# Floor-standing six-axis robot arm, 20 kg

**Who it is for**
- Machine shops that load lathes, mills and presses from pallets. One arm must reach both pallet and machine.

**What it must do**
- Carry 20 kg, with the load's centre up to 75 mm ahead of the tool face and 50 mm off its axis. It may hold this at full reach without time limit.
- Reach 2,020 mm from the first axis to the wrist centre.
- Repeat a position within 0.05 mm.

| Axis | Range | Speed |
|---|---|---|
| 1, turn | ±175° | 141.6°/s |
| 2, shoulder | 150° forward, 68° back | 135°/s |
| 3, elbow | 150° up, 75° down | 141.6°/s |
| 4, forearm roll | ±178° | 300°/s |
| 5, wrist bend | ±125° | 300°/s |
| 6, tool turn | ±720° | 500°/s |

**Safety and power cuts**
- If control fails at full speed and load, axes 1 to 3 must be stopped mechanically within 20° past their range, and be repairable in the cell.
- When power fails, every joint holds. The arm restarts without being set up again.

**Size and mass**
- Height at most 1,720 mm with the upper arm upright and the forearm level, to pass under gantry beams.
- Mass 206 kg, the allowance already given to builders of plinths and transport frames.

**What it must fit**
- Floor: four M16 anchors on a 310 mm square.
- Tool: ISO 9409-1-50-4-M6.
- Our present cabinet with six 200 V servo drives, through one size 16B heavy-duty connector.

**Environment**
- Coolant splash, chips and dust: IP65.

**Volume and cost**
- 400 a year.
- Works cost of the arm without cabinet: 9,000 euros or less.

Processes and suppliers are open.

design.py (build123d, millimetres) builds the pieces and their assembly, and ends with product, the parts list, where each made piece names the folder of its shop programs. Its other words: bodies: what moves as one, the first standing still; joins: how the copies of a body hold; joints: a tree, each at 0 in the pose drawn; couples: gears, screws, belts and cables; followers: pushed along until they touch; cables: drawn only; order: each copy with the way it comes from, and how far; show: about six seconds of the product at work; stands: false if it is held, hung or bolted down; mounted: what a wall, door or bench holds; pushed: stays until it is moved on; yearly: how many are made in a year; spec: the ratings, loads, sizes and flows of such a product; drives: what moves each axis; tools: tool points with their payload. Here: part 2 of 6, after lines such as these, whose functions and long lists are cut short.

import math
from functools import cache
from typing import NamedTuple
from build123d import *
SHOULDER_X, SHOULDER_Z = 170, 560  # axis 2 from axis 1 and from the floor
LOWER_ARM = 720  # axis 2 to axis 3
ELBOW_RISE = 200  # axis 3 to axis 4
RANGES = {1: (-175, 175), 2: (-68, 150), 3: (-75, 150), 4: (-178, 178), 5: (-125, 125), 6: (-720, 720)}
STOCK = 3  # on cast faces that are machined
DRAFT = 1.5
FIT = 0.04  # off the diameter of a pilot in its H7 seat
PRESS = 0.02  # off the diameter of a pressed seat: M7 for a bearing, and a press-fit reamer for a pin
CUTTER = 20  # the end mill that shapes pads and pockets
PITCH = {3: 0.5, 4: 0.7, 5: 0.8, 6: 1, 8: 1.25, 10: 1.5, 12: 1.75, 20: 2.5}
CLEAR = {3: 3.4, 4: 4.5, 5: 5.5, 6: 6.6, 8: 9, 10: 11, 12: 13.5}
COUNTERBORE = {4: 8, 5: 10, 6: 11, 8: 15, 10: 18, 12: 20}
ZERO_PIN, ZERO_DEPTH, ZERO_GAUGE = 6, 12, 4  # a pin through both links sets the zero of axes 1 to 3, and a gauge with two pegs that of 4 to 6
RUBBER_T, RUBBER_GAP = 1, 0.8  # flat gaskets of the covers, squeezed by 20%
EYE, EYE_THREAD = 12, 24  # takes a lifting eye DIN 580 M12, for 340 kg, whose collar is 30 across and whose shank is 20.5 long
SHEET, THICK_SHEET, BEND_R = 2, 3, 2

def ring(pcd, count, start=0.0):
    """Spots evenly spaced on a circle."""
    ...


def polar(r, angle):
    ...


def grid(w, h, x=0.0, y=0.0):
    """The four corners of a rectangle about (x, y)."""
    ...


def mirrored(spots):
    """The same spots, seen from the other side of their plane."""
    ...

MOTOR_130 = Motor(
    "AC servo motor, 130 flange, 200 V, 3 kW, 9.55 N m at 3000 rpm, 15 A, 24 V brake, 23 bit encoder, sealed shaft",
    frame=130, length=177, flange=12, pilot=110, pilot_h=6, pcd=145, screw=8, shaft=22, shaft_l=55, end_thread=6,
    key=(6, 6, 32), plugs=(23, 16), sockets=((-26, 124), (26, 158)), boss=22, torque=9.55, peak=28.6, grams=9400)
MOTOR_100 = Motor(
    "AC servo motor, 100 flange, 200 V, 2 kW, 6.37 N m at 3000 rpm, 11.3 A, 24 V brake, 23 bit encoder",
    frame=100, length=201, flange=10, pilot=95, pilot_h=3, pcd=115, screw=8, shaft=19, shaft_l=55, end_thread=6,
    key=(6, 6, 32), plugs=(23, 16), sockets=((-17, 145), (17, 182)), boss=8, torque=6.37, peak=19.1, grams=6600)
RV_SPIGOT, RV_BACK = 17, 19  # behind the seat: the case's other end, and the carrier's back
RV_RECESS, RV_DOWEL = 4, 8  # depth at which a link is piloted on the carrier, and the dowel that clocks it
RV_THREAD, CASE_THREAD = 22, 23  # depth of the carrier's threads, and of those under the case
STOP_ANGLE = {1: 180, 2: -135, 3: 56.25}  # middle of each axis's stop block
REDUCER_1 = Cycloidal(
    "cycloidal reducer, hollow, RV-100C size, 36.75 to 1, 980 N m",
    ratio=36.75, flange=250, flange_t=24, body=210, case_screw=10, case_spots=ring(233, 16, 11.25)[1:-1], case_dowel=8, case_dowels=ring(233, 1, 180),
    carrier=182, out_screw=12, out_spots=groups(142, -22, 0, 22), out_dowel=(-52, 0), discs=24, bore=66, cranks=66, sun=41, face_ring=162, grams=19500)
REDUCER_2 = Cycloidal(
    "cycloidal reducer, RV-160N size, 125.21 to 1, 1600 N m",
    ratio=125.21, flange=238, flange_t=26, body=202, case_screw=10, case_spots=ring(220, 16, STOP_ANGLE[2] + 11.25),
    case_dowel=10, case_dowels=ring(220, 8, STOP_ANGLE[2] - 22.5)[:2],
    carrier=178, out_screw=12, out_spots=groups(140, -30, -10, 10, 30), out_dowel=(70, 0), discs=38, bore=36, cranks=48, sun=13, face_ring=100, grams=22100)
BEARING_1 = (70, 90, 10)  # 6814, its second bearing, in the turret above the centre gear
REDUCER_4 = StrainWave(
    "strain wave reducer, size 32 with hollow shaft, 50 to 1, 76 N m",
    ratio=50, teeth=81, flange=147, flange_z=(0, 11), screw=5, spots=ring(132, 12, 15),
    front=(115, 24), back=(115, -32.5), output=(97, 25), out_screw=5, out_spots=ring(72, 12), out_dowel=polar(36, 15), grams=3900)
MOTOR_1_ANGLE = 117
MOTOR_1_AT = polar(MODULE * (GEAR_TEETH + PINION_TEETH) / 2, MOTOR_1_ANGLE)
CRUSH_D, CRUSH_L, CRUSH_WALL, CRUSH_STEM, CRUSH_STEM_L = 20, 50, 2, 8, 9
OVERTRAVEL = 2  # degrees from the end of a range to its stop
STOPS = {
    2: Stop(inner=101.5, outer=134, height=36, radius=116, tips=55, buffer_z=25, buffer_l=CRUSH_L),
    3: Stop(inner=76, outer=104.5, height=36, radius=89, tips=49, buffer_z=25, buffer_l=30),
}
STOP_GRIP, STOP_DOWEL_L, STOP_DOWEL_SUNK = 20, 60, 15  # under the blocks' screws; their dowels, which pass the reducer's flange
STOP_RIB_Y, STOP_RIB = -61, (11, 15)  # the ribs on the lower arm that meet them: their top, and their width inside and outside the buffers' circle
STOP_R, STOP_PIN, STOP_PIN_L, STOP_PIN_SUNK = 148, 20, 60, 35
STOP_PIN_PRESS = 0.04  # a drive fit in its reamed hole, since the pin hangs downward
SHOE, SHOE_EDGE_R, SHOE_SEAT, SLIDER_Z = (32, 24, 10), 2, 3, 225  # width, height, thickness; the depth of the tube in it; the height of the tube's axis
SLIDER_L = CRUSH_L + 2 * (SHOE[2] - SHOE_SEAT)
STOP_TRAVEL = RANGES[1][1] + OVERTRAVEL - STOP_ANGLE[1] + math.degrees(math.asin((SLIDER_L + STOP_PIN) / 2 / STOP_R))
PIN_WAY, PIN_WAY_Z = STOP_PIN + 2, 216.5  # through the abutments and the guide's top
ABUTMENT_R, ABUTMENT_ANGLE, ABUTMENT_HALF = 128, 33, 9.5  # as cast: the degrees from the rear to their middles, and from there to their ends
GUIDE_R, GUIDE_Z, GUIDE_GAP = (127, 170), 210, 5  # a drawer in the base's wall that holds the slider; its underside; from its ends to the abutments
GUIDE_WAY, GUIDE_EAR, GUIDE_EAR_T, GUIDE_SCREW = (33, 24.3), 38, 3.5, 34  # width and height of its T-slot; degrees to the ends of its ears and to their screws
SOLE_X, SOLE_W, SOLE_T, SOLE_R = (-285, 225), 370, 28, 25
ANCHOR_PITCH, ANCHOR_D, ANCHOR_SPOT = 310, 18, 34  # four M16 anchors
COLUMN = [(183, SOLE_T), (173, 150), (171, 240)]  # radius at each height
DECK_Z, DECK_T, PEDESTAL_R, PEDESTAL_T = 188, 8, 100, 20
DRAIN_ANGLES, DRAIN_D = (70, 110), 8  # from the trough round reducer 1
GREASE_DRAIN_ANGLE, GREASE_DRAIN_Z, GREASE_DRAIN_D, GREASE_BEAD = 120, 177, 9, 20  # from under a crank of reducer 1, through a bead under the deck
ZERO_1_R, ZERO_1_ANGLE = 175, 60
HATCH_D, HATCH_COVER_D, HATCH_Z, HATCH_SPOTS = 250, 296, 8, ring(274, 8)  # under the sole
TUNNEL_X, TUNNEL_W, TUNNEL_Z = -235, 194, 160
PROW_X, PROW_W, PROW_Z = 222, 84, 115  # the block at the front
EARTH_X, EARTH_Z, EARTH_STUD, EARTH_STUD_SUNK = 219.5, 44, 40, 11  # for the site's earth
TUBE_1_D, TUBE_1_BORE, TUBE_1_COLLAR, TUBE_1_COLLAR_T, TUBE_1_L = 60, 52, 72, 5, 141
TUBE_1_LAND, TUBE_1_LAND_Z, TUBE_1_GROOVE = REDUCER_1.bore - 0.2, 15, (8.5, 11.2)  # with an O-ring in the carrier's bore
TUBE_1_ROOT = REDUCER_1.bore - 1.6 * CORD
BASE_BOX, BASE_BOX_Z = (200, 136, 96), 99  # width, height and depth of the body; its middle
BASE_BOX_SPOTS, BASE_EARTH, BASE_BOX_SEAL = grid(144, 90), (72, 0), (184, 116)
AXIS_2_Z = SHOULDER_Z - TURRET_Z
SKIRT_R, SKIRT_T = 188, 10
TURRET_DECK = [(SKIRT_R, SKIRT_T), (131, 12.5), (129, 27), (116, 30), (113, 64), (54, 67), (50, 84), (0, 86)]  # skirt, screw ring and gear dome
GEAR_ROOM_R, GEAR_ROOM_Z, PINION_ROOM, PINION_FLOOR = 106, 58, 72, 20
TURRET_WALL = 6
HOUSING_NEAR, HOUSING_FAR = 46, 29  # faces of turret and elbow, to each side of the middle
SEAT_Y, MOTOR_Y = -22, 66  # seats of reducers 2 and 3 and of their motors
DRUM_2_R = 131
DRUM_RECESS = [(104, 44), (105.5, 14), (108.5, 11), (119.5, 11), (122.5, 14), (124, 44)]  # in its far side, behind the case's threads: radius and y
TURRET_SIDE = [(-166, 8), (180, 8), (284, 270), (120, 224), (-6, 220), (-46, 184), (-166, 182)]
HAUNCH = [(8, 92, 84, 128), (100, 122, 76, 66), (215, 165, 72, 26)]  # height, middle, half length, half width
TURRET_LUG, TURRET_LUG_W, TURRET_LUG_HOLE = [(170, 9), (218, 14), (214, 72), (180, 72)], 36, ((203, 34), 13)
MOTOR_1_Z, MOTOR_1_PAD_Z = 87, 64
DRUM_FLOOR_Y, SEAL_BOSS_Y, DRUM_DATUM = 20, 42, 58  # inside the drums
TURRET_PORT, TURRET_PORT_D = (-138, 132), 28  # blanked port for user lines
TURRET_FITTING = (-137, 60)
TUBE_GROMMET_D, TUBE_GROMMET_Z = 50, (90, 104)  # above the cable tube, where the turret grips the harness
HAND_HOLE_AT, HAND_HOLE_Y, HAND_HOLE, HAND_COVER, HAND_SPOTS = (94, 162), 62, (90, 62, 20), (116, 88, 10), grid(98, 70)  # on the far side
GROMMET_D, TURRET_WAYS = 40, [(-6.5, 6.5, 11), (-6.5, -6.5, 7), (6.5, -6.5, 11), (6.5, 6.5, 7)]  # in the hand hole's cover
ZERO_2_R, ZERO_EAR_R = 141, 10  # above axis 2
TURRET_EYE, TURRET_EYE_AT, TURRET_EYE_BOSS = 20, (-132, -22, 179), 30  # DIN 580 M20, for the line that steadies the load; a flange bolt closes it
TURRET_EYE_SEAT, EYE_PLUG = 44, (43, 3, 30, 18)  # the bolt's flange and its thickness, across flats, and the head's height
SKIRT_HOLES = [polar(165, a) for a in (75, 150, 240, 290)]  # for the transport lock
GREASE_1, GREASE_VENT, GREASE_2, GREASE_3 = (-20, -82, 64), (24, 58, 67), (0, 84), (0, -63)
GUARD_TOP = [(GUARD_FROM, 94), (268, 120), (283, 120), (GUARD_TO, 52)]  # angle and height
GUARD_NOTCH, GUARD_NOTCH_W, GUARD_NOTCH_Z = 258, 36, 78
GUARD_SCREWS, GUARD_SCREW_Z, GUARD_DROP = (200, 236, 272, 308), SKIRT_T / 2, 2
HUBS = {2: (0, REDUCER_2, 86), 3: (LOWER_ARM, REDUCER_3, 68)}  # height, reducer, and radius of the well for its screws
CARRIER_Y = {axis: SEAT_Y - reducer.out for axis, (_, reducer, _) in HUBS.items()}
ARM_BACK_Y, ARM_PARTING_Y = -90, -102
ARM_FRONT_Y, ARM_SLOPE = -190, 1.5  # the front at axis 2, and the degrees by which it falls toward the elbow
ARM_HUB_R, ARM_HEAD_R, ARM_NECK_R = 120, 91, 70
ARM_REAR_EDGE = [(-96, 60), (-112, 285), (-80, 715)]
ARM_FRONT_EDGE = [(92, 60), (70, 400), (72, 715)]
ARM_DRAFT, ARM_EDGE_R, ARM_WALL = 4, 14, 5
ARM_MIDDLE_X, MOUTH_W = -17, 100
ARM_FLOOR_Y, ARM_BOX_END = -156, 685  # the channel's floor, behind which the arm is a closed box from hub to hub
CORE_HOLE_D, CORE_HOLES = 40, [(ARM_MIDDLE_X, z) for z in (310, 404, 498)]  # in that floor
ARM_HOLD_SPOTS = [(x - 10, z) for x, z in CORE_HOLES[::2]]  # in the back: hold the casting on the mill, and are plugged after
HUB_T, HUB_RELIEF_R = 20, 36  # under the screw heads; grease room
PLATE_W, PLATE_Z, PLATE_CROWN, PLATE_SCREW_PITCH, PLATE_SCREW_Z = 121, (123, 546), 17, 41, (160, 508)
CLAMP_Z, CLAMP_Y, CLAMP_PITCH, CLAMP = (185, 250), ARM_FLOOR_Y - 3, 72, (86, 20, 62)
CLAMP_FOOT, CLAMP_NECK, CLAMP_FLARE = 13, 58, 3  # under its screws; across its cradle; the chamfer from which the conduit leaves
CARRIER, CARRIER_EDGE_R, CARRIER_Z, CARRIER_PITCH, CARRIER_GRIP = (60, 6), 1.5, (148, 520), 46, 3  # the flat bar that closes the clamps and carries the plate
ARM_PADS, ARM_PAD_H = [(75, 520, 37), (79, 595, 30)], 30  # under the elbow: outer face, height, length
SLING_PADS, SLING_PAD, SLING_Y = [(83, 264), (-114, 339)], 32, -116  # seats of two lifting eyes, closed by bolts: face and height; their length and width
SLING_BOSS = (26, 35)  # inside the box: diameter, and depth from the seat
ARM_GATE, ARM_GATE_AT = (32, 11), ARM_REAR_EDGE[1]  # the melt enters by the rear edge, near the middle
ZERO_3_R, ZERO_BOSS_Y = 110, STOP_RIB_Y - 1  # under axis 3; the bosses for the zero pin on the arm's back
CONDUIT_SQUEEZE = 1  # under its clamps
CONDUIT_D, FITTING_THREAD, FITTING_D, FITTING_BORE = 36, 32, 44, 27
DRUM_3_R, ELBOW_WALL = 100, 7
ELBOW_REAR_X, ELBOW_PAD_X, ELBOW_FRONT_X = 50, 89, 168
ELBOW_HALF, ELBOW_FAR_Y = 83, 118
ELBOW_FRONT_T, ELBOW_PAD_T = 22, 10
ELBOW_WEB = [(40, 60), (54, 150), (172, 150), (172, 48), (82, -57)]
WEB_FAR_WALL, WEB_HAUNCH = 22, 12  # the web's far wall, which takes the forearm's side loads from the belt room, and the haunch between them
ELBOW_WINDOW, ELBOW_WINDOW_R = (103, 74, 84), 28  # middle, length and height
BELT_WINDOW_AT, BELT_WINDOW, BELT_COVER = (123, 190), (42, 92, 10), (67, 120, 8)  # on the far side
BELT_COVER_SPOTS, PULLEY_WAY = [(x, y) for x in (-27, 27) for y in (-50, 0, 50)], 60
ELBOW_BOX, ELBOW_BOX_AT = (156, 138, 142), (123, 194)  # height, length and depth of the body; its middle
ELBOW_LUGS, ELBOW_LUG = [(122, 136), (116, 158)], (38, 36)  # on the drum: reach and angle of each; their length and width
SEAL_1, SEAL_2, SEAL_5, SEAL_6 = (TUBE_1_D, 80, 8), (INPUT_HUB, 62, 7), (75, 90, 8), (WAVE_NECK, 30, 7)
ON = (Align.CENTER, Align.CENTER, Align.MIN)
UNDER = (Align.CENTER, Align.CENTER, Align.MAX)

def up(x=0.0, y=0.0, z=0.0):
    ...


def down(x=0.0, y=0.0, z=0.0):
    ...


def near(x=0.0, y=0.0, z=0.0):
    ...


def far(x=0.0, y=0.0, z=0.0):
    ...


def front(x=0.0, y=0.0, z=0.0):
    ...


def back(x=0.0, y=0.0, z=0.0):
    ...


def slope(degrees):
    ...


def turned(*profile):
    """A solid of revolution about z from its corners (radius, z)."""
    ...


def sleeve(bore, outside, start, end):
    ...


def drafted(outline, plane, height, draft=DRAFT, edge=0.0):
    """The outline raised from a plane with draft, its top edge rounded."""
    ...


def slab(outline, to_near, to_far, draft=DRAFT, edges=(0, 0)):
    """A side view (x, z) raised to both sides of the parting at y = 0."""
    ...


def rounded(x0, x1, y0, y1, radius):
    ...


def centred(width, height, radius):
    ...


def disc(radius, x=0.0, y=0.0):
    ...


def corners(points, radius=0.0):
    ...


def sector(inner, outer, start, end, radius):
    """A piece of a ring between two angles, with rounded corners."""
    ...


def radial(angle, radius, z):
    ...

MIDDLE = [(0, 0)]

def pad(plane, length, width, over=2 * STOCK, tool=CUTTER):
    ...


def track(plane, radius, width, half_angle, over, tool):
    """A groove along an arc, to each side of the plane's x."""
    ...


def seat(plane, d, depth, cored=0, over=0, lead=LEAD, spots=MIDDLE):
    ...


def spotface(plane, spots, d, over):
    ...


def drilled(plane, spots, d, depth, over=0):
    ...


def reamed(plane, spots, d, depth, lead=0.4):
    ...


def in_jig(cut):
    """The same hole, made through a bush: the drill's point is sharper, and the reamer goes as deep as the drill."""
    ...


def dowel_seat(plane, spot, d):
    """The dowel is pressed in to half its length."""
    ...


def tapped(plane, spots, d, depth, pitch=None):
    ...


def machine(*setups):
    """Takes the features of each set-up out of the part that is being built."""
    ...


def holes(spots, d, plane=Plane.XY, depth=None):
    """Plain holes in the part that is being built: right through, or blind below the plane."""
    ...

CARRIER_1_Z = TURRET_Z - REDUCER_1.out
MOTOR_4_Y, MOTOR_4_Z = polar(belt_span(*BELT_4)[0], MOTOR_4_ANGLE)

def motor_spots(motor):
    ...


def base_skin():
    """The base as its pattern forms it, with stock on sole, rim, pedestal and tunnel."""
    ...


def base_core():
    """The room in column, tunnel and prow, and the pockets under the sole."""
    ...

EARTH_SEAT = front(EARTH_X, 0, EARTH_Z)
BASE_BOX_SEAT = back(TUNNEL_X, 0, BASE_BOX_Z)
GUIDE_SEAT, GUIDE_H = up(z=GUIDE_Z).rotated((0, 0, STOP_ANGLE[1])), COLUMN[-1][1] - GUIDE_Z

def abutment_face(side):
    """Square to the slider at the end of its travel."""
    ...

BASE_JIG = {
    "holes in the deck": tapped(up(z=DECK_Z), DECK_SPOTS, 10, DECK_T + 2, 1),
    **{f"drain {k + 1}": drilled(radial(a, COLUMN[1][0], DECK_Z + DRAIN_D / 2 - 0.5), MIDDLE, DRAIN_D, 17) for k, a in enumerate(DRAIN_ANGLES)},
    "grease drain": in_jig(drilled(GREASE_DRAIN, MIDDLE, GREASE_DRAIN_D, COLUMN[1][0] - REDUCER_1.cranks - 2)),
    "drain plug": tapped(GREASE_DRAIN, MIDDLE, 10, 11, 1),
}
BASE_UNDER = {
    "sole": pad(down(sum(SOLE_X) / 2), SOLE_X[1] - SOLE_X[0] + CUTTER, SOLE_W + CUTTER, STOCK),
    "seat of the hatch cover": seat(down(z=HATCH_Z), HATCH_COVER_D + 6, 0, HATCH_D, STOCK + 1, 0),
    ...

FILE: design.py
BASE_ABOVE = {
    "rim": seat(up(z=COLUMN[-1][1]), 2 * ZERO_1_R + 20, 0, 2 * (ABUTMENT_R - STOCK), STOCK + 1, 0),
    "top of the pedestal": seat(up(z=CARRIER_1_Z + RV_RECESS), 2 * PEDESTAL_R + 8, 0, TUBE_1_BORE - 2 * STOCK, STOCK + 1, 0),
    "seat of the carrier": seat(up(z=CARRIER_1_Z + RV_RECESS), REDUCER_1.carrier, RV_RECESS, TUBE_1_BORE - 2 * STOCK),
    "cable way": seat(up(z=CARRIER_1_Z), TUBE_1_BORE + 8, PEDESTAL_T + 3, TUBE_1_BORE - 2 * STOCK, lead=0),  # wider than the tube, so that no cable meets its edge
    "seat of the cable tube": seat(up(z=CARRIER_1_Z), TUBE_1_COLLAR, TUBE_1_COLLAR_T, TUBE_1_BORE + 8),
    "carrier screws": drilled(up(z=CARRIER_1_Z), REDUCER_1.out_spots, CLEAR[12], PEDESTAL_T + 1),
    "carrier dowel": dowel_seat(up(z=CARRIER_1_Z), REDUCER_1.out_dowel, RV_DOWEL),
    "way to the grease drain": drilled(up(z=CARRIER_1_Z), [polar(REDUCER_1.cranks + 3, GREASE_DRAIN_ANGLE)], GREASE_DRAIN_D - 1, CARRIER_1_Z - GREASE_DRAIN_Z),
    "seats of the anchors": spotface(up(z=SOLE_T - 2), grid(ANCHOR_PITCH, ANCHOR_PITCH), ANCHOR_SPOT, 3),
    **{f"face of abutment {k + 1}": abutment_face(side) for k, side in enumerate((-1, 1))},
    "way for the stop pin": track(GUIDE_SEAT.offset(PIN_WAY_Z - GUIDE_Z), STOP_R, PIN_WAY, ABUTMENT_ANGLE + ABUTMENT_HALF + 5, GUIDE_H + GUIDE_Z + 1 - PIN_WAY_Z, CUTTER),
    "opening for the stop guide": track(GUIDE_SEAT, GUIDE_R[1] - 5, CUTTER + 1, ABUTMENT_ANGLE - ABUTMENT_HALF - 1, GUIDE_H + 1, CUTTER),
    "seats of its ears": track(GUIDE_SEAT, GUIDE_R[1] + (CUTTER + 1) / 2, CUTTER + 1, GUIDE_EAR + 4, GUIDE_H + 1, CUTTER),
    "zero hole": reamed(up(z=COLUMN[-1][1]), [polar(ZERO_1_R, ZERO_1_ANGLE)], ZERO_PIN, ZERO_DEPTH),
}
BASE_BEHIND = {
    "face of the tunnel": pad(back(TUNNEL_X, 0, BASE_BOX_Z + 5), TUNNEL_W + 2 * CUTTER, 2 * (BASE_BOX_Z + 5 - SOLE_T - 2), 2 * STOCK + 1),
    "box screws": tapped(BASE_BOX_SEAT, BASE_BOX_SPOTS, 5, 10),
    "earth screw": tapped(BASE_BOX_SEAT, [BASE_EARTH], 5, 10),
}
BASE_BEFORE = {
    "bare face for the site's earth": pad(EARTH_SEAT, PROW_W + 2 * CUTTER, CUTTER, 4),
    "earth stud": tapped(EARTH_SEAT, MIDDLE, 8, EARTH_STUD_SUNK + 4),
}
GUIDE_THREADS = {f"guide screw {k + 1}": tapped(radial(STOP_ANGLE[1] + side * GUIDE_SCREW, GUIDE_R[1], SLIDER_Z), MIDDLE, 5, 13) for k, side in enumerate((-1, 1))}


def make_base():
    with BuildPart() as base:
        add(base_skin())
        add(base_core(), mode=Mode.SUBTRACT)
        machine(BASE_JIG, BASE_UNDER, BASE_ABOVE, BASE_BEHIND, BASE_BEFORE, GUIDE_THREADS)
    return base.part


def hatch_cover_outline():
    with BuildSketch() as outline:
        Circle(HATCH_COVER_D / 2)
        with Locations(*HATCH_SPOTS):
            Circle(CLEAR[5] / 2, mode=Mode.SUBTRACT)
    return outline.sketch


def make_hatch_cover():
    """Closes the base from below, inside its sole."""
    with BuildPart() as cover:
        extrude(hatch_cover_outline(), SHEET, dir=(0, 0, 1))
    return cover.part


TUBE_1_OUTSIDE = [((TUBE_1_COLLAR - FIT) / 2 - 0.5, 0), ((TUBE_1_COLLAR - FIT) / 2, 0.5), ((TUBE_1_COLLAR - FIT) / 2, TUBE_1_COLLAR_T),
                  (TUBE_1_LAND / 2, TUBE_1_COLLAR_T), (TUBE_1_LAND / 2, TUBE_1_LAND_Z - 1), (TUBE_1_LAND / 2 - 1, TUBE_1_LAND_Z),
                  (TUBE_1_D / 2, TUBE_1_LAND_Z), (TUBE_1_D / 2, TUBE_1_L - 4), (TUBE_1_D / 2 - 1.5, TUBE_1_L)]
TUBE_1_INSIDE = [(TUBE_1_BORE / 2 + 3, 0), (TUBE_1_BORE / 2 + 1, 1.5), (TUBE_1_BORE / 2, 5), (TUBE_1_BORE / 2, TUBE_1_L - 1), (TUBE_1_BORE / 2 + 1, TUBE_1_L)]


def make_cable_tube_1():
    """Parts the harness from the grease of axis 1; its mouth is flared for the cables."""
    with BuildPart() as tube:
        add(turned(*TUBE_1_INSIDE[::-1], *TUBE_1_OUTSIDE))
        add(sleeve(TUBE_1_ROOT, TUBE_1_COLLAR, *TUBE_1_GROOVE), mode=Mode.SUBTRACT)
    return tube.part


# ================================================================ turret and elbow: what their drums share
def drum_core(x, z, reducer, motor):
    """The room for a reducer's back, its input gear and the motor's pilot, about the axis at (x, z)."""
    bore, pilot = reducer.body / 2 - STOCK, motor.pilot / 2 - STOCK
    return turned((0, -HOUSING_NEAR), (reducer.flange / 2 - 2, -HOUSING_NEAR), (reducer.flange / 2 - 2, SEAT_Y - STOCK), (bore, SEAT_Y - STOCK),
                  (bore, DRUM_FLOOR_Y - 6), (bore - 6, DRUM_FLOOR_Y),
                  (DRUM_DATUM / 2 - STOCK, DRUM_FLOOR_Y), (DRUM_DATUM / 2 - STOCK, SEAL_BOSS_Y), (pilot - 4, SEAL_BOSS_Y), (pilot, SEAL_BOSS_Y + 4),
                  (pilot, MOTOR_Y + STOCK), (0, MOTOR_Y + STOCK)).moved(far(x, 0, z).location)


def stool(x, z, motor):
    """The square boss that carries a motor on the far side."""
    half = motor.frame / 2 + 4
    return drafted(rounded(-half, half, -half, half, 14), far(x, 0, z), MOTOR_Y + STOCK)


def zero_ear(x, z, reach):
    """Stands so far above the axis, or below it, and carries the hole through which the zero pin enters the lower arm."""
    middle, half = z + reach - math.copysign(ZERO_EAR_R / 2, reach), ZERO_EAR_R + 2
    return slab(rounded(x - half, x + half, middle - half - ZERO_EAR_R / 2, middle + half + ZERO_EAR_R / 2, ZERO_EAR_R), HOUSING_NEAR - 0.5, 6, DRAFT, (2, 2))


def reducer_side(x, z, reducer):
    m = reducer.case_screw
    return {
        "room for the reducer's flange": seat(near(x, SEAT_Y, z), reducer.flange + 2, 0, reducer.body - 2 * STOCK, HOUSING_NEAR + SEAT_Y + 1, 0),
        "seat of the reducer": seat(near(x, SEAT_Y, z), reducer.body, RV_SPIGOT + 0.2, reducer.body - 2 * STOCK),
        "datum bore": seat(near(x, DRUM_FLOOR_Y, z), DRUM_DATUM, SEAL_BOSS_Y - SEAL_2[2] - DRUM_FLOOR_Y, DRUM_DATUM - 2 * STOCK, 1),
        "case screws": tapped(near(x, SEAT_Y, z), reducer.case_spots, m, CASE_THREAD),
        "dowels": reamed(near(x, SEAT_Y, z), reducer.case_dowels, reducer.case_dowel - PRESS, STOP_DOWEL_L - STOP_DOWEL_SUNK - reducer.flange_t),
    }


def motor_side(x, z, motor, grease):
    return {
        "face for the motor": pad(far(x, MOTOR_Y, z), motor.frame + CUTTER, motor.frame + CUTTER, STOCK + 1),
        "pilot of the motor": seat(far(x, MOTOR_Y, z), motor.pilot, motor.pilot_h + 1, motor.pilot - 2 * STOCK),
        "seat of the shaft seal": seat(far(x, SEAL_BOSS_Y, z), SEAL_2[1], SEAL_2[2] + 1, DRUM_DATUM - 2 * STOCK),
        "motor screws": tapped(far(x, MOTOR_Y, z), motor_spots(motor), motor.screw, 18),
        "grease port": tapped(far(x, HOUSING_FAR, z), [(grease[0], -grease[1])], 10, HOUSING_FAR - DRUM_FLOOR_Y + 3, 1),
    }


# ================================================================ turret
def turret_side(inset=0.0):
    with BuildSketch() as side:
        Polygon(*TURRET_SIDE, align=None)
        with Locations((SHOULDER_X, AXIS_2_Z)):
            Circle(DRUM_2_R)
        fillet(side.vertices().filter_by(lambda v: v.Y > 100 and v.X < 150), 22)
        fillet(side.vertices().filter_by(lambda v: v.Y > 100 and v.X > 150), 60)
        if inset:
            offset(amount=-inset)
    return side.sketch


def haunch(inset=0.0):
    """The flared foot of the shoulder."""
    with BuildPart() as foot:
        for z, x, half_length, half_width in HAUNCH:
            with BuildSketch(up(x, 0, z)):
                Ellipse(half_length - inset, half_width - 1.2 * inset)
        loft()
    return foot.part


def turret_deck():
    return turned((0, -2 * STOCK), (SKIRT_R, -2 * STOCK), *TURRET_DECK)


@cache
def turret_skin():
    x, y = MOTOR_1_AT
    half, boss = MOTOR_130.frame / 2 + 5, PINION_ROOM / 2 + TURRET_WALL + 4
    with BuildPart() as skin:
        add(turret_deck())
        add(slab(turret_side(), HOUSING_NEAR, HOUSING_FAR, DRAFT, (5, 10)))
        add(haunch())
        add(turned(*DRUM_RECESS).moved(far(SHOULDER_X, 0, AXIS_2_Z).location), mode=Mode.SUBTRACT)
        add(stool(SHOULDER_X, AXIS_2_Z, MOTOR_130))
        add(zero_ear(SHOULDER_X, AXIS_2_Z, ZERO_2_R))
        add(drafted(centred(HAND_COVER[0] + 4, HAND_COVER[1] + 4, HAND_COVER[2] + 2), far(HAND_HOLE_AT[0], 0, HAND_HOLE_AT[1]), HAND_HOLE_Y + STOCK, 1.1))
        add(drafted(rounded(-42, 42, -TUBE_GROMMET_Z[1] - 44, -GEAR_ROOM_Z, 12), far(), 40, DRAFT, 6))  # bay for the harness's grommet
        add(slab(corners(TURRET_LUG, 6), TURRET_LUG_W / 2, TURRET_LUG_W / 2, 3, (3, 3)))
        add(drafted(rounded(x - half, x + half, -MOTOR_1_Z - 2 * STOCK, -MOTOR_1_PAD_Z + 3, 6), far(), y + half - 3, 1.1))  # pad of motor 1
        with BuildSketch(up(z=6)):  # boss round the pinion
            Polygon((x - boss - 4, 0), (x + boss + 4, 0), (x + boss, y), (x - boss, y), align=None)
            with Locations((x, y)):
                Circle(boss - 0.01)
        extrude(amount=MOTOR_1_PAD_Z)
        with BuildSketch(Plane.YZ):  # draft on the stock under the skirt
            Polygon((-200, -1.2), (0, -5), (200, -1.2), (200, -20), (-200, -20), align=None)
        extrude(amount=200, both=True, mode=Mode.SUBTRACT)
    return skin.part


@cache
def turret_core():
    """Gear room, pinion room and cable room."""
    bore = REDUCER_1.body / 2 - STOCK
    with BuildPart() as core:
        add(slab(turret_side(TURRET_WALL), HOUSING_NEAR - TURRET_WALL, HOUSING_FAR - TURRET_WALL, DRAFT, (4, 4)))
        add(haunch(TURRET_WALL))
        add(turret_deck(), mode=Mode.SUBTRACT)
        with Locations(near(SHOULDER_X, 0, AXIS_2_Z)):
            Cylinder(DRUM_2_R - 2, 200, mode=Mode.SUBTRACT)
        add(drafted(rounded(-35, 35, -TUBE_GROMMET_Z[1] - 37, 2 - TUBE_GROMMET_Z[1], 8), far(), 33, DRAFT, 3))
        add(drafted(centred(HAND_HOLE[0] + 10, HAND_HOLE[1] + 12, HAND_HOLE[2] + 8), far(HAND_HOLE_AT[0], 0, HAND_HOLE_AT[1]), HAND_HOLE_Y - 12, 0.5, 3))
        extrude(far(HAND_HOLE_AT[0], 0, HAND_HOLE_AT[1]) * centred(*HAND_HOLE), HAND_HOLE_Y + STOCK)
        with Locations((STOP_R, 0, 0)):
            Cylinder(STOP_PIN / 2 + 11, STOP_PIN_SUNK + 11, align=ON, mode=Mode.SUBTRACT)
        with Locations(Pos(*TURRET_EYE_AT) * Pos(-10, -5, -TURRET_EYE_BOSS)):  # boss of the eye, beside the trunks' way
            Box(3 * TURRET_EYE, 2 * TURRET_EYE, 2 * TURRET_EYE_BOSS, align=ON, mode=Mode.SUBTRACT)
            with Locations((0, TURRET_EYE, TURRET_EYE_BOSS - TURRET_WALL - 2)):  # and metal under the rest of its seat
                Box(3 * TURRET_EYE, 4 * TURRET_EYE, TURRET_EYE_BOSS, align=ON, mode=Mode.SUBTRACT)
        Cylinder(TUBE_1_D / 2 + 14, TUBE_GROMMET_Z[1], align=ON, mode=Mode.SUBTRACT)
        add(turned((0, -5), (bore, -5), (bore, RV_SPIGOT + 5), (GEAR_ROOM_R, RV_SPIGOT + 14), (GEAR_ROOM_R, GEAR_ROOM_Z - 4), (GEAR_ROOM_R - 4, GEAR_ROOM_Z),
                   (TUBE_1_D / 2 + 3, GEAR_ROOM_Z), (TUBE_1_D / 2 + 3, TUBE_GROMMET_Z[0]), (TUBE_GROMMET_D / 2 - STOCK, TUBE_GROMMET_Z[0]),
                   (TUBE_GROMMET_D / 2 - STOCK, TUBE_GROMMET_Z[1] + 1), (0, TUBE_GROMMET_Z[1] + 1)))
        with Locations((*MOTOR_1_AT, PINION_FLOOR)):
            Cylinder(PINION_ROOM / 2, MOTOR_1_PAD_Z + 6 - PINION_FLOOR, align=ON)
        with Locations(near(TURRET_PORT[0], 0, TURRET_PORT[1])):
            Cylinder(TURRET_PORT_D / 2 - STOCK, HOUSING_NEAR, align=ON)
    return core.part


REDUCER_1_SEAT = Plane((0, 0, 0), (*polar(1, MOTOR_1_ANGLE), 0), (0, 0, -1))
TURRET_UNDER = {
    "underside": seat(down(), 2 * SKIRT_R + 4, 0, REDUCER_1.body - 2 * STOCK, 2 * STOCK, 0),
    "seat of reducer 1": seat(down(), REDUCER_1.body, RV_SPIGOT + 0.2, REDUCER_1.body - 2 * STOCK),
    "seat of the gear's bearing": seat(down(z=GEAR_ROOM_Z), BEARING_1[1] - PRESS, BEARING_1[2], TUBE_1_D + 6),
    "seat of the tube's seal": seat(down(z=GEAR_ROOM_Z + BEARING_1[2]), SEAL_1[1], SEAL_1[2] + 1, TUBE_1_D + 6),
    "seat of the harness's grommet": seat(down(z=TUBE_GROMMET_Z[0]), TUBE_GROMMET_D, TUBE_GROMMET_Z[1] + 1 - TUBE_GROMMET_Z[0], TUBE_GROMMET_D - 2 * STOCK, lead=0),
    "case screws": tapped(REDUCER_1_SEAT, REDUCER_1.case_spots, REDUCER_1.case_screw, 19),
    "case dowel": dowel_seat(REDUCER_1_SEAT, *REDUCER_1.case_dowels, REDUCER_1.case_dowel),
    "stop pin": reamed(down(), [(STOP_R, 0)], STOP_PIN - STOP_PIN_PRESS, STOP_PIN_SUNK),
    "zero hole": reamed(down(), [polar(ZERO_1_R, -ZERO_1_ANGLE)], ZERO_PIN, SKIRT_T + 2),
    "holes for the transport lock": drilled(down(), mirrored(SKIRT_HOLES), DRAIN_D, SKIRT_T + 4),
}
TURRET_ABOVE = {
    "face for motor 1": pad(up(MOTOR_1_AT[0], MOTOR_1_AT[1] + 6, MOTOR_1_Z), MOTOR_130.frame + 28, MOTOR_130.frame + 18, 2 * STOCK + 1),
    "way for the pinion": seat(up(*MOTOR_1_AT, MOTOR_1_Z), PINION_ROOM - 2, MOTOR_1_Z - MOTOR_1_PAD_Z - 5, lead=0),
    "pilot of motor 1": seat(up(*MOTOR_1_AT, MOTOR_1_Z), MOTOR_130.pilot, MOTOR_130.pilot_h + 1, PINION_ROOM - 2),
    "motor screws": tapped(up(*MOTOR_1_AT, MOTOR_1_Z), motor_spots(MOTOR_130), 8, 16),
    "seat of the grease plug": spotface(up(*GREASE_1), MIDDLE, 16, 5),
    "grease port": tapped(up(*GREASE_1), MIDDLE, 10, GREASE_1[2] - GEAR_ROOM_Z + 3, 1),
    "seat of the lifting eye": spotface(up(*TURRET_EYE_AT), MIDDLE, TURRET_EYE_SEAT, 6),
    "thread for the lifting eye": tapped(up(*TURRET_EYE_AT), MIDDLE, TURRET_EYE, TURRET_EYE_BOSS + 2 * PITCH[TURRET_EYE]),
}
TURRET_NEAR = {
    **reducer_side(SHOULDER_X, AXIS_2_Z, REDUCER_2),
    "port for user lines": seat(near(TURRET_PORT[0], -HOUSING_NEAR, TURRET_PORT[1]), TURRET_PORT_D, TURRET_WALL + 1, TURRET_PORT_D - 2 * STOCK),
    "conduit fitting": tapped(near(TURRET_FITTING[0], -HOUSING_NEAR, TURRET_FITTING[1]), MIDDLE, FITTING_THREAD, TURRET_WALL + 4, 1.5),
    "lashing hole": drilled(near(0, -TURRET_LUG_W / 2), [TURRET_LUG_HOLE[0]], TURRET_LUG_HOLE[1], TURRET_LUG_W + 1),
    "zero hole": reamed(near(SHOULDER_X, 0.5 - HOUSING_NEAR, AXIS_2_Z + ZERO_2_R), MIDDLE, ZERO_PIN, 2 * ZERO_DEPTH),
}
HAND_HOLE_SEAT = far(HAND_HOLE_AT[0], HAND_HOLE_Y, HAND_HOLE_AT[1])
TURRET_FAR = {
    **motor_side(SHOULDER_X, AXIS_2_Z, MOTOR_130, GREASE_2),
    "face of the hand hole": pad(HAND_HOLE_SEAT, HAND_COVER[0] + 6, HAND_COVER[1] + 6, STOCK + 1),
    "cover screws": tapped(HAND_HOLE_SEAT, HAND_SPOTS, 5, 10),
    "way for the zero pin": drilled(far(SHOULDER_X, 6, AXIS_2_Z + ZERO_2_R), MIDDLE, ZERO_PIN + 1, HOUSING_NEAR + 6 - 2 * ZERO_DEPTH),
}
TURRET_JIG = {f"guard screw {k + 1}": tapped(radial(a, SKIRT_R, GUARD_SCREW_Z), MIDDLE, 5, 10) for k, a in enumerate(GUARD_SCREWS)}
TURRET_VENT = {"grease vent": tapped(up(*GREASE_VENT), MIDDLE, 10, GREASE_VENT[2] - GEAR_ROOM_Z + 2, 1)}


def make_turret():
    with BuildPart() as turret:
        add(turret_skin())
        add(turret_core(), mode=Mode.SUBTRACT)
        add(drum_core(SHOULDER_X, AXIS_2_Z, REDUCER_2, MOTOR_130), mode=Mode.SUBTRACT)
        machine(TURRET_UNDER, TURRET_ABOVE, TURRET_NEAR, TURRET_FAR, TURRET_JIG, TURRET_VENT)
    return turret.part


def cover_outline(size, spots, screw, window=None):
    """A flat cover, with a window for a grommet if it has one; with a window as large as the opening, its gasket."""
    with BuildSketch() as outline:
        add(centred(*size))
        if window:
            add(window, mode=Mode.SUBTRACT)
        with Locations(*spots):
            Circle(CLEAR[screw] / 2, mode=Mode.SUBTRACT)
    return outline.sketch


HAND_COVER_OUTLINE = cover_outline(HAND_COVER, HAND_SPOTS, 5, disc(GROMMET_D / 2))
HAND_GASKET = cover_outline(HAND_COVER, HAND_SPOTS, 5, centred(*HAND_HOLE))


def make_flat_cover(outline):
    with BuildPart() as cover:
        extrude(outline, THICK_SHEET, dir=(0, 0, 1))
    return cover.part


def make_rubber_gasket(outline):
    """As cut, before it is squeezed."""
    with BuildPart() as gasket:
        extrude(outline, RUBBER_T, dir=(0, 0, 1))
    return gasket.part


def guard_chord(k):
    """The sloping plane that cuts the k-th stretch of the guard's top edge."""
    (a0, z0), (a1, z1) = GUARD_TOP[k:k + 2]
    start, end = Vector(*polar(SKIRT_R + SHEET / 2, a0), z0), Vector(*polar(SKIRT_R + SHEET / 2, a1), z1)
    return Plane(start, end - start, Vector(*polar(1, (a0 + a1) / 2), 0).cross(end - start))


def make_turret_guard():
    with BuildPart() as guard:
        for k, ((start, _), (end, _)) in enumerate(zip(GUARD_TOP, GUARD_TOP[1:])):
            with BuildPart():
                with BuildSketch(Plane.XZ.rotated((0, 0, start))):
                    with Locations((SKIRT_R, -GUARD_DROP)):
                        Rectangle(SHEET, SKIRT_R, align=Align.MIN)
                revolve(axis=Axis.Z, revolution_arc=end - start)
                split(bisect_by=guard_chord(k), keep=Keep.BOTTOM)
        with BuildSketch(radial(GUARD_NOTCH, SKIRT_R, GUARD_NOTCH_Z + GUARD_NOTCH_W)):
            SlotOverall(2 * GUARD_NOTCH_W, GUARD_NOTCH_W)
        extrude(amount=10, both=True, mode=Mode.SUBTRACT)
        for angle in GUARD_SCREWS:
            holes(MIDDLE, CLEAR[5], radial(angle, SKIRT_R + 5, GUARD_SCREW_Z), 10)
    return guard.part


# ================================================================ lower arm
ARM_FRONT = Plane((0, ARM_FRONT_Y, 0), (1, 0, 0), (0, -1, slope(ARM_SLOPE)))


def arm_outline(inset=0.0):
    rear, fore = [(x + inset, z) for x, z in ARM_REAR_EDGE], [(x - inset, z) for x, z in ARM_FRONT_EDGE]
    with BuildSketch() as side:
        Circle(ARM_HUB_R - inset)
        with BuildLine():
            Line(rear[0], fore[0])
            ThreePointArc(*fore)
            Line(fore[-1], rear[-1])
            ThreePointArc(*rear[::-1])
        make_face()
        with Locations((0, LOWER_ARM)):
            Circle(ARM_HEAD_R - inset)
        fillet(side.vertices().filter_by(lambda v: 20 < v.Y < LOWER_ARM - 10), ARM_NECK_R + inset)
    return side.sketch


def arm_body(wall=0.0):
    """The tapering beam with its rounded edges; with a wall, the room inside it."""
    parting = near(y=ARM_PARTING_Y)
    with BuildPart() as beam:
        add(drafted(arm_outline(wall), parting, ARM_PARTING_Y - ARM_FRONT_Y + 8, ARM_DRAFT))
        split(bisect_by=ARM_FRONT.offset(-wall), keep=Keep.BOTTOM)
        fillet(beam.faces().filter_by(GeomType.PLANE).sort_by(Axis.Y)[0].edges(), ARM_EDGE_R - wall)
        add(drafted(arm_outline(wall), parting, ARM_BACK_Y - ARM_PARTING_Y - wall, ARM_DRAFT, 4 if wall else 9).mirror(parting))
    return beam.part


def stop_rib(axis, inner, outer, top, short=0.5):
    """An arc on the arm's back whose ends meet the stop block's buffers just past the ends of the range."""
    (low, high), stop, z = RANGES[axis], STOPS[axis], HUBS[axis][0]
    start, end = STOP_ANGLE[axis] + high + stop.tips + OVERTRAVEL, STOP_ANGLE[axis] + 360 + low - stop.tips - OVERTRAVEL
    with BuildPart() as rib:
        for y in (ARM_PARTING_Y, top):
            grow = (STOP_RIB_Y - y) * slope(DRAFT)
            spread = math.degrees((grow - short) / stop.radius)
            with BuildSketch(near(0, y, z)):
                add(sector(inner - grow, outer + grow, start - spread, end + spread, 1 + grow))
        loft(ruled=True)
    return rib.part


def arm_pad(x, z, length, height):
    """Stands out of the arm's front or rear edge, as far as x."""
    outline = rounded(min(x, x * 0.8), max(x, x * 0.8), z - length / 2, z + length / 2, 5)
    return slab(outline, height, 6, DRAFT, (2, 2)).moved(Pos(0, ARM_PARTING_Y))


ARM_ZEROS = [(0, ZERO_2_R), (0, LOWER_ARM - ZERO_3_R)]
SLING_SEATS = [(front if x > 0 else back)(x, SLING_Y, z) for x, z in SLING_PADS]

@cache
def arm_skin():
    with BuildPart() as skin:
        add(arm_body())
        for axis, (z, reducer, _) in HUBS.items():  # pads for the carriers, each with its grease room and its stop rib
            top, radius = CARRIER_Y[axis] + RV_RECESS, STOPS[axis].radius
            add(drafted(disc(reducer.body / 2 - 1), far(0, ARM_PARTING_Y, z), top - ARM_PARTING_Y, 3))
            add(drafted(disc(HUB_RELIEF_R), near(0, top, z), 9, 15), mode=Mode.SUBTRACT)
            add(stop_rib(axis, radius - STOP_RIB[0], radius + STOP_RIB[1], STOP_RIB_Y))
            add(stop_rib(axis, reducer.body / 2 - 8, radius, top - 1, 5))  # ties the rib to the pad
        for (x, z), side in zip(ARM_ZEROS, (1, -1)):  # bosses of the zero holes, which run into the ribs
            add(drafted(centred(2 * ZERO_EAR_R, 4 * ZERO_EAR_R, ZERO_EAR_R - 1), far(x, ARM_PARTING_Y, z - side * ZERO_EAR_R), ZERO_BOSS_Y - ARM_PARTING_Y, 2))
        for place in ARM_PADS:
            add(arm_pad(*place, ARM_PAD_H))
        for x, z in SLING_PADS:
            add(arm_pad(x + math.copysign(2, x), z, SLING_PAD, SLING_PAD))
    return skin.part


def arm_mouth(grow=0.0):
    with BuildSketch() as mouth:
        with Locations((ARM_MIDDLE_X, LOWER_ARM / 2)):
            Rectangle(MOUTH_W + 2 * grow, LOWER_ARM)
        for z, _, well in HUBS.values():
            with Locations((0, z)):
                Circle(well + grow)
        fillet(mouth.vertices().filter_by(lambda v: 20 < v.Y < LOWER_ARM - 5), 30 - grow)
    return mouth.sketch


def arm_box():
    """The closed room behind the channel; its walls take the twist that axis 1 and side loads put on the arm."""
    with BuildPart() as room:
        add(arm_body(ARM_WALL))
        split(bisect_by=up(z=ARM_BOX_END), keep=Keep.BOTTOM)
        extrude(near(y=ARM_FLOOR_Y + ARM_WALL) * arm_mouth(ARM_WALL), 60, mode=Mode.SUBTRACT)
        for z, _, well in HUBS.values():
            add(drafted(disc(well + ARM_WALL), far(0, ARM_FLOOR_Y + ARM_WALL, z), ARM_BACK_Y - ARM_FLOOR_Y, 0.5), mode=Mode.SUBTRACT)
    return room.part


@cache
def arm_core():
    """Box, channel and wells, less the ribs under the clamps and the bosses of the lifting eyes."""
    with BuildPart() as core:
        add(arm_box())
        extrude(near(y=ARM_FLOOR_Y) * arm_mouth(), ARM_FLOOR_Y - ARM_FRONT_Y + 6)
        for axis, (z, _, well) in HUBS.items():
            floor = CARRIER_Y[axis] - HUB_T - 2
            add(drafted(disc(well), far(0, ARM_FLOOR_Y, z), floor - ARM_FLOOR_Y, 0.5, 3))
        with Locations(*[near(x, ARM_FLOOR_Y + ARM_WALL + 1, z) for x, z in CORE_HOLES]):
            Cylinder(CORE_HOLE_D / 2 - STOCK, ARM_WALL + 2, align=ON)
        with Locations(*[near(ARM_MIDDLE_X, CLAMP_Y - 2, z) for z in CLAMP_Z]):
            Box(MOUTH_W + 2, CLAMP[1] + 2, 14, align=UNDER, mode=Mode.SUBTRACT)
        with Locations(*SLING_SEATS):
            Cylinder(SLING_BOSS[0] / 2, SLING_BOSS[1], align=UNDER, mode=Mode.SUBTRACT)
    return core.part


CLAMP_SPOTS = ring(CLAMP_PITCH, 2)
ARM_JIG = {
    "holes in the back": tapped(far(y=ARM_BACK_Y), mirrored(ARM_HOLD_SPOTS), 10, ARM_WALL + 2, 1),
    **{f"grease port {axis}": tapped(near(0, CARRIER_Y[axis] - HUB_T - 2, z), MIDDLE, 10, HUB_T, 1) for axis, (z, _, _) in HUBS.items()},
}
ARM_BEHIND = {
    **{f"seat of carrier {axis}": seat(far(0, CARRIER_Y[axis] + RV_RECESS, z), reducer.carrier, RV_RECESS, 2 * HUB_RELIEF_R - 4)
       for axis, (z, reducer, _) in HUBS.items()},
    **{f"dowel of carrier {axis}": dowel_seat(far(0, CARRIER_Y[axis], z), reducer.out_dowel, RV_DOWEL) for axis, (z, reducer, _) in HUBS.items()},
    "zero holes": reamed(far(y=ZERO_BOSS_Y), mirrored(ARM_ZEROS), ZERO_PIN, ZERO_DEPTH),
    "flat where the gate was": pad(far(ARM_GATE_AT[0] + 0.8 - CUTTER / 2, ARM_PARTING_Y - ARM_GATE[1], ARM_GATE_AT[1]), CUTTER, ARM_GATE[0] + CUTTER + 4, 20),
    **{f"seat of lifting eye {k + 1}": pad(far(x + math.copysign(CUTTER / 2, x), ARM_PARTING_Y - SLING_PAD - 1, z), CUTTER, SLING_PAD + CUTTER, SLING_PAD + 8)
       for k, (x, z) in enumerate(SLING_PADS)},
}
ARM_BEFORE = {
    **{f"screw seats at axis {axis}": spotface(near(0, CARRIER_Y[axis] - HUB_T, z), reducer.out_spots, COUNTERBORE[reducer.out_screw], 3)
       for axis, (z, reducer, _) in HUBS.items()},
    **{f"pad of clamp {k + 1}": pad(near(ARM_MIDDLE_X, CLAMP_Y, z), MOUTH_W - 4, CLAMP[1] + 8, 3, 12) for k, z in enumerate(CLAMP_Z)},
    **{f"seat of core plug {k + 1}": seat(near(x, ARM_FLOOR_Y, z), CORE_HOLE_D, ARM_WALL + 1, CORE_HOLE_D - 2 * STOCK, 1, 0) for k, (x, z) in enumerate(CORE_HOLES)},
}
ARM_HOLES = {
    **{f"screws of carrier {axis}": drilled(far(0, CARRIER_Y[axis], z), reducer.out_spots, CLEAR[reducer.out_screw], HUB_T + 3)
       for axis, (z, reducer, _) in HUBS.items()},
    "clamp screws": tapped(near(ARM_MIDDLE_X, CLAMP_Y), [(x, z) for z in CLAMP_Z for x, _ in CLAMP_SPOTS], 6, 15),
    **{f"thread of lifting eye {k + 1}": tapped(plane, MIDDLE, EYE, EYE_THREAD) for k, plane in enumerate(SLING_SEATS)},
}


def make_lower_arm():
    with BuildPart() as arm:
        add(arm_skin())
        add(arm_core(), mode=Mode.SUBTRACT)
        machine(ARM_JIG, ARM_BEHIND, ARM_BEFORE, ARM_HOLES)
    return arm.part


PLATE_SPOTS = [(ARM_MIDDLE_X + x, z) for z in PLATE_SCREW_Z for x, _ in ring(PLATE_SCREW_PITCH, 2)]


def cable_plate_outline():
    left, right = ARM_MIDDLE_X - PLATE_W / 2, ARM_MIDDLE_X + PLATE_W / 2
    low, high = PLATE_Z[0], PLATE_Z[1] - PLATE_CROWN
    with BuildSketch() as outline:
        with BuildLine():
            Polyline((left, high), (left, low), (right, low), (right, high))
            ThreePointArc((right, high), (ARM_MIDDLE_X, PLATE_Z[1]), (left, high))
        make_face()
        fillet(outline.vertices(), 6)
        with Locations(*PLATE_SPOTS):
            Circle(CLEAR[5] / 2, mode=Mode.SUBTRACT)
    return outline.sketch


def make_cable_plate():
    with BuildPart() as plate:
        extrude(cable_plate_outline(), SHEET, dir=(0, 0, 1))
    return plate.part


CRADLE = CLAMP[2] + CONDUIT_SQUEEZE - CONDUIT_D / 2  # height of its centre


def conduit_clamp_outline():
    """A cradle on a foot; the carrier presses the conduit into it."""
    with BuildSketch() as outline:
        Rectangle(CLAMP[0], CLAMP_FOOT, align=(Align.CENTER, Align.MIN))
        Rectangle(CLAMP_NECK, CLAMP[2], align=(Align.CENTER, Align.MIN))
        with Locations((0, CRADLE + CONDUIT_D / 2)):
            SlotCenterToCenter(CONDUIT_D, CONDUIT_D, rotation=90, mode=Mode.SUBTRACT)
    return outline.sketch


CLAMP_CUTS = {
    "screw holes": drilled(far(y=CLAMP_FOOT), CLAMP_SPOTS, CLEAR[6], CLAMP_FOOT + 0.5),
    "carrier screws": tapped(far(y=CLAMP[2]), ring(CARRIER_PITCH, 2), 5, 11),
}


def make_conduit_clamp():
    with BuildPart() as clamp:
        extrude(conduit_clamp_outline(), CLAMP[1] / 2, both=True)
        mouth = clamp.faces().sort_by(Axis.Z)[-1].edges().filter_by(lambda e: abs(e.center().X) < CONDUIT_D / 2 + 0.1 and e.center().Y > CLAMP_FOOT)
        chamfer(mouth, CLAMP_FLARE)
        machine(CLAMP_CUTS)
    return clamp.part


CARRIER_SPOTS = [(ARM_MIDDLE_X + x, z) for z in CLAMP_Z for x, _ in ring(CARRIER_PITCH, 2)]
CARRIER_CUTS = {
    "screw holes": drilled(up(z=CARRIER[1]), CARRIER_SPOTS, CLEAR[5], CARRIER[1] + 0.5),
    "counterbores": spotface(up(z=CARRIER_GRIP), CARRIER_SPOTS, COUNTERBORE[5], CARRIER[1] - CARRIER_GRIP),
    "plate screws": tapped(up(z=CARRIER[1]), PLATE_SPOTS, 5, CARRIER[1] + 2 * PITCH[5]),
}


def make_plate_carrier():
    """Reaches up from the clamps behind the cable plate, so that nothing stands in the conduit's way."""
    with BuildPart() as carrier:
        with BuildSketch(far(ARM_MIDDLE_X, CARRIER_Z[0], CARRIER[1] / 2)):
            RectangleRounded(*CARRIER, CARRIER_EDGE_R)
        extrude(amount=CARRIER_Z[1] - CARRIER_Z[0])
        machine(CARRIER_CUTS)
    return carrier.part


# ================================================================ hard stops
def buffer_angle(stop):
    """Where a buffer is tangent to its circle: a third of its length behind its tip, so that the rib presses it squarely halfway through the stroke."""
    return stop.tips - math.degrees(math.atan(stop.buffer_l / 3 / (stop.radius - CRUSH_D / 2)))


def buffer_seats(stop):
    """The block's two end faces."""
    angle = buffer_angle(stop)
    return [Plane((*polar(stop.radius, side * angle), stop.buffer_z), (0, 0, 1), (*polar(1, side * (angle + 90)), 0)).offset(-2 * stop.buffer_l / 3)
            for side in (-1, 1)]


def arc_between(r, angle, aside):
    """Start, middle and end of an arc about +x; its ends lie so far beyond the radii at that angle to each side."""
    return [polar(r, side * (angle + math.degrees(math.asin(aside / r)))) for side in (-1, 0, 1)]


def stop_block_outline(stop):
    """About its axis, with its middle on +x."""
    inner, outer = [arc_between(r, buffer_angle(stop), -2 * stop.buffer_l / 3) for r in (stop.inner, stop.outer)]
    with BuildSketch() as outline:
        with BuildLine():
            ThreePointArc(*outer)
            Line(outer[-1], inner[-1])
            ThreePointArc(*inner[::-1])
            Line(inner[0], outer[0])
        make_face()
        fillet(outline.vertices(), 2)
    return outline.sketch


def stop_block_ends(stop):
    return {f"buffer {k + 1}": in_jig(reamed(end, MIDDLE, CRUSH_STEM, CRUSH_STEM_L + 0.5)) for k, end in enumerate(buffer_seats(stop))}


def stop_block_sides(axis):
    """Below, the holes for two dowels and two of the reducer's screws; above, the room for the screws' heads."""
    reducer, stop = HUBS[axis][1], STOPS[axis]
    radius, pitch = math.hypot(*reducer.case_spots[0]), 360 / len(reducer.case_spots)
    screws, dowels = [[polar(radius, side * angle) for side in (-1, 1)] for angle in (pitch / 2, pitch)]
    room = pad(up(radius, 0, STOP_GRIP), stop.outer - stop.inner + 2 * CUTTER, 2 * screws[1][1] + COUNTERBORE[reducer.case_screw], stop.height - STOP_GRIP + 1)
    return ({"screw holes": drilled(down(), screws, CLEAR[reducer.case_screw], STOP_GRIP + 1),
             "dowel holes": reamed(down(), dowels, reducer.case_dowel, STOP_DOWEL_SUNK + 0.5)}, {"room for the screw heads": room})


def make_stop_block(axis):
    """Doweled through its reducer's flange."""
    with BuildPart() as block:
        extrude(stop_block_outline(STOPS[axis]), STOPS[axis].height, dir=(0, 0, 1))
        machine(stop_block_ends(STOPS[axis]), *stop_block_sides(axis))
    return block.part


CRUSH_BORE = CRUSH_D - 2 * CRUSH_WALL
CRUSH_FOOT = [(CRUSH_STEM / 2 - 0.5, -CRUSH_STEM_L), (CRUSH_STEM / 2 + PRESS, 1 - CRUSH_STEM_L), (CRUSH_STEM / 2 + PRESS, 0), (CRUSH_D / 2, 0)]
CRUSH_TUBE_END = [(CRUSH_D / 2 - 0.3, CRUSH_L / 2), (CRUSH_D / 2 + PRESS, CRUSH_L / 2 - 0.5)]


def make_crush_buffer(length):
    """A cup on a stem."""
    with BuildPart() as buffer:
        add(turned((0, -CRUSH_STEM_L), *CRUSH_FOOT, (CRUSH_D / 2, length), (0, length)))
        holes(MIDDLE, CRUSH_BORE, up(z=length), length - CRUSH_WALL)
    return buffer.part


def make_crush_tube():
    """Pressed into a shoe at each end."""
    with BuildPart() as tube:
        add(turned((0, -CRUSH_L / 2), *mirrored(CRUSH_TUBE_END), *CRUSH_TUBE_END[::-1], (0, CRUSH_L / 2)))
        holes(MIDDLE, CRUSH_BORE)
    return tube.part


SHOE_CUTS = {"seat of the tube": seat(up(z=SHOE[2]), CRUSH_D, SHOE_SEAT, lead=0.3)}


def make_stop_shoe():
    with BuildPart() as shoe:
        Box(*SHOE, align=ON)
        fillet(shoe.edges().filter_by(Axis.Y), SHOE_EDGE_R)
        machine(SHOE_CUTS)
    return shoe.part


def stop_guide_outline():
    """About axis 1, with its middle on +x; its outer wall and its ears close the opening in the base."""
    inner, outer = [arc_between(r, STOP_TRAVEL, SLIDER_L / 2 - GUIDE_GAP) for r in GUIDE_R]
    under, over = [polar(r, GUIDE_EAR) for r in (GUIDE_R[1], GUIDE_R[1] + GUIDE_EAR_T)]
    with BuildSketch() as outline:
        with BuildLine():
            Line(inner[-1], outer[-1])
            RadiusArc(outer[-1], under, -GUIDE_R[1])
            Line(under, over)
            mirror(about=Plane.XZ)
            ThreePointArc(*inner)
            ThreePointArc(over, (GUIDE_R[1] + GUIDE_EAR_T, 0), *mirrored([over]))
        make_face()
        inside = outline.vertices().filter_by(lambda v: abs(abs(v.Y) - outer[-1][1]) < 0.1)
        fillet(outline.vertices().filter_by(lambda v: v not in inside), 1)
        fillet(outline.vertices().filter_by(lambda v: abs(abs(v.Y) - outer[-1][1]) < 0.1), GUIDE_GAP - 0.8)
    return outline.sketch


GUIDE_FLOOR = SLIDER_Z - SHOE[1] / 2 - GUIDE_Z
GUIDE_SLOT = {"way for the stop pin": track(up(z=GUIDE_FLOOR - 0.5), STOP_R, PIN_WAY, GUIDE_SCREW - 2, GUIDE_H - GUIDE_FLOOR + 0.5, CUTTER)}
GUIDE_HOLES = {f"screw hole {k + 1}": drilled(radial(side * GUIDE_SCREW, GUIDE_R[1] + GUIDE_EAR_T, SLIDER_Z - GUIDE_Z), MIDDLE, CLEAR[5], GUIDE_EAR_T + 1)
               for k, side in enumerate((-1, 1))}


def make_stop_guide():
    """Its T-slot holds the shoes upright and down; two screws free it, and it draws out backward with the slider in it."""
    with BuildPart() as guide:
        extrude(stop_guide_outline(), GUIDE_H, dir=(0, 0, 1))
        add(sleeve(2 * STOP_R - GUIDE_WAY[0], 2 * STOP_R + GUIDE_WAY[0], GUIDE_FLOOR, GUIDE_FLOOR + GUIDE_WAY[1]), mode=Mode.SUBTRACT)
        machine(GUIDE_SLOT, GUIDE_HOLES)
    return guide.part


# ================================================================ elbow
MOTOR_4_PAD = back(ELBOW_PAD_X, MOTOR_4_Y, ELBOW_RISE + MOTOR_4_Z)
BELT_COVER_SEAT = far(BELT_WINDOW_AT[0], ELBOW_FAR_Y, BELT_WINDOW_AT[1])
BELT_COVER_OUTLINE = cover_outline(BELT_COVER, BELT_COVER_SPOTS, 4)
BELT_GASKET = cover_outline(BELT_COVER, BELT_COVER_SPOTS, 4, centred(*BELT_WINDOW))


def elbow_side(inset=0.0):
    with BuildSketch() as side:
        Polygon(*ELBOW_WEB[::-1], align=None)
        Circle(DRUM_3_R)
        fillet(side.vertices().filter_by(lambda v: 20 < v.X < 60 and v.Y < 120 or v.X > 150 and v.Y < 100), 16)
        if inset:
            offset(amount=-inset)
    return side.sketch


def elbow_head(x0, x1, inset, radius):
    return rounded(x0, x1, ELBOW_RISE - ELBOW_HALF + inset, ELBOW_RISE + ELBOW_HALF - inset, radius)


def elbow_haunch():
    """Under the belt room, on the web's far wall."""
    floor, toe = ELBOW_RISE - ELBOW_HALF, HOUSING_FAR + WEB_HAUNCH
    with BuildPart() as haunch:
        add(drafted(rounded(ELBOW_PAD_X, ELBOW_FRONT_X + STOCK, floor - 2 * WEB_HAUNCH, floor + ELBOW_WALL, 1), near(), toe + 5, 1.1).mirror(Plane.XZ))
        split(bisect_by=Plane((0, toe, floor), z_dir=(0, 1, -1)), keep=Keep.BOTTOM)
    return haunch.part


@cache
def elbow_skin():
    nose = ELBOW_FRONT_X + 5
    with BuildPart() as skin:
        add(slab(elbow_side(), HOUSING_NEAR, HOUSING_FAR, DRAFT, (5, 8)))
        add(slab(elbow_head(ELBOW_REAR_X, nose, 0, 14), ELBOW_HALF + STOCK, HOUSING_FAR - 1, 1.1, (9, 9)))
        add(drafted(elbow_head(ELBOW_PAD_X - 5, nose - 0.3, 0.3, 8), near(), ELBOW_FAR_Y + STOCK, 1.1, 3).mirror(Plane.XZ))  # room for the belt
        add(elbow_haunch())
        add(stool(0, 0, MOTOR_100))
        add(zero_ear(0, 0, -ZERO_3_R))
        length, width = ELBOW_LUG
        for k, (reach, angle) in enumerate(ELBOW_LUGS):  # the first has stock for the eye's seat
            add(slab(Rot(Z=angle) * rounded(DRUM_3_R - 16, reach + 2 * (k == 0), -length / 2, length / 2, 10), width / 2 - k, width / 2 - k, 3, (4, 4)))
    return skin.part


@cache
def elbow_core():
    """Cable room, belt room and web."""
    wall_x, bore = ELBOW_FRONT_X - ELBOW_FRONT_T, REDUCER_4.back[0] / 2 - STOCK
    x, length, height = ELBOW_WINDOW
    with BuildPart() as core:
        add(slab(elbow_side(ELBOW_WALL), HOUSING_NEAR - ELBOW_WALL, HOUSING_FAR - WEB_FAR_WALL, DRAFT, (4, 4)))
        with Locations(near()):
            Cylinder(DRUM_3_R - 3, 200, mode=Mode.SUBTRACT)
        split(bisect_by=front(wall_x - 0.5), keep=Keep.BOTTOM)
        add(slab(elbow_head(ELBOW_REAR_X + ELBOW_WALL, wall_x, ELBOW_WALL + 1, 10), ELBOW_HALF - 11, HOUSING_FAR - ELBOW_WALL - 2, 1.1, (8, 4)))
        add(drafted(elbow_head(ELBOW_PAD_X + ELBOW_PAD_T, wall_x + 0.5, ELBOW_WALL + 2, 8), near(), ELBOW_FAR_Y - ELBOW_WALL, 0.5, 5).mirror(Plane.XZ))
        with Locations(front(ELBOW_PAD_X + 6, 0, ELBOW_RISE)):
            Cylinder(34, 20, align=ON)
        with Locations(front(wall_x - 6, 0, ELBOW_RISE)):
            Cylinder(bore, ELBOW_FRONT_T + 12, align=ON)
        extrude(near(x, 20 - ELBOW_HALF, ELBOW_RISE) * rounded(-length / 2, length / 2, -height / 2, height / 2, ELBOW_WINDOW_R), 20 + STOCK)
        extrude(BELT_COVER_SEAT.offset(STOCK) * centred(*BELT_WINDOW), -20)
        with Locations(MOTOR_4_PAD.offset(-ELBOW_PAD_T - 2)):
            Cylinder(PULLEY_WAY / 2, ELBOW_PAD_T + 8, align=ON)
    return core.part


ELBOW_NOSE_SEAT = front(ELBOW_FRONT_X, 0, ELBOW_RISE)
ELBOW_BOX_SEAT = Plane((ELBOW_BOX_AT[0], -ELBOW_HALF, ELBOW_BOX_AT[1]), (0, 0, 1), (0, -1, 0))
CRANE_LUG = near().location * Rot(Z=ELBOW_LUGS[0][1]) * Pos(ELBOW_LUGS[0][0], 0)
ELBOW_EYE = {"thread for the lifting eye": tapped(Plane(CRANE_LUG * front().location), MIDDLE, EYE, EYE_THREAD)}
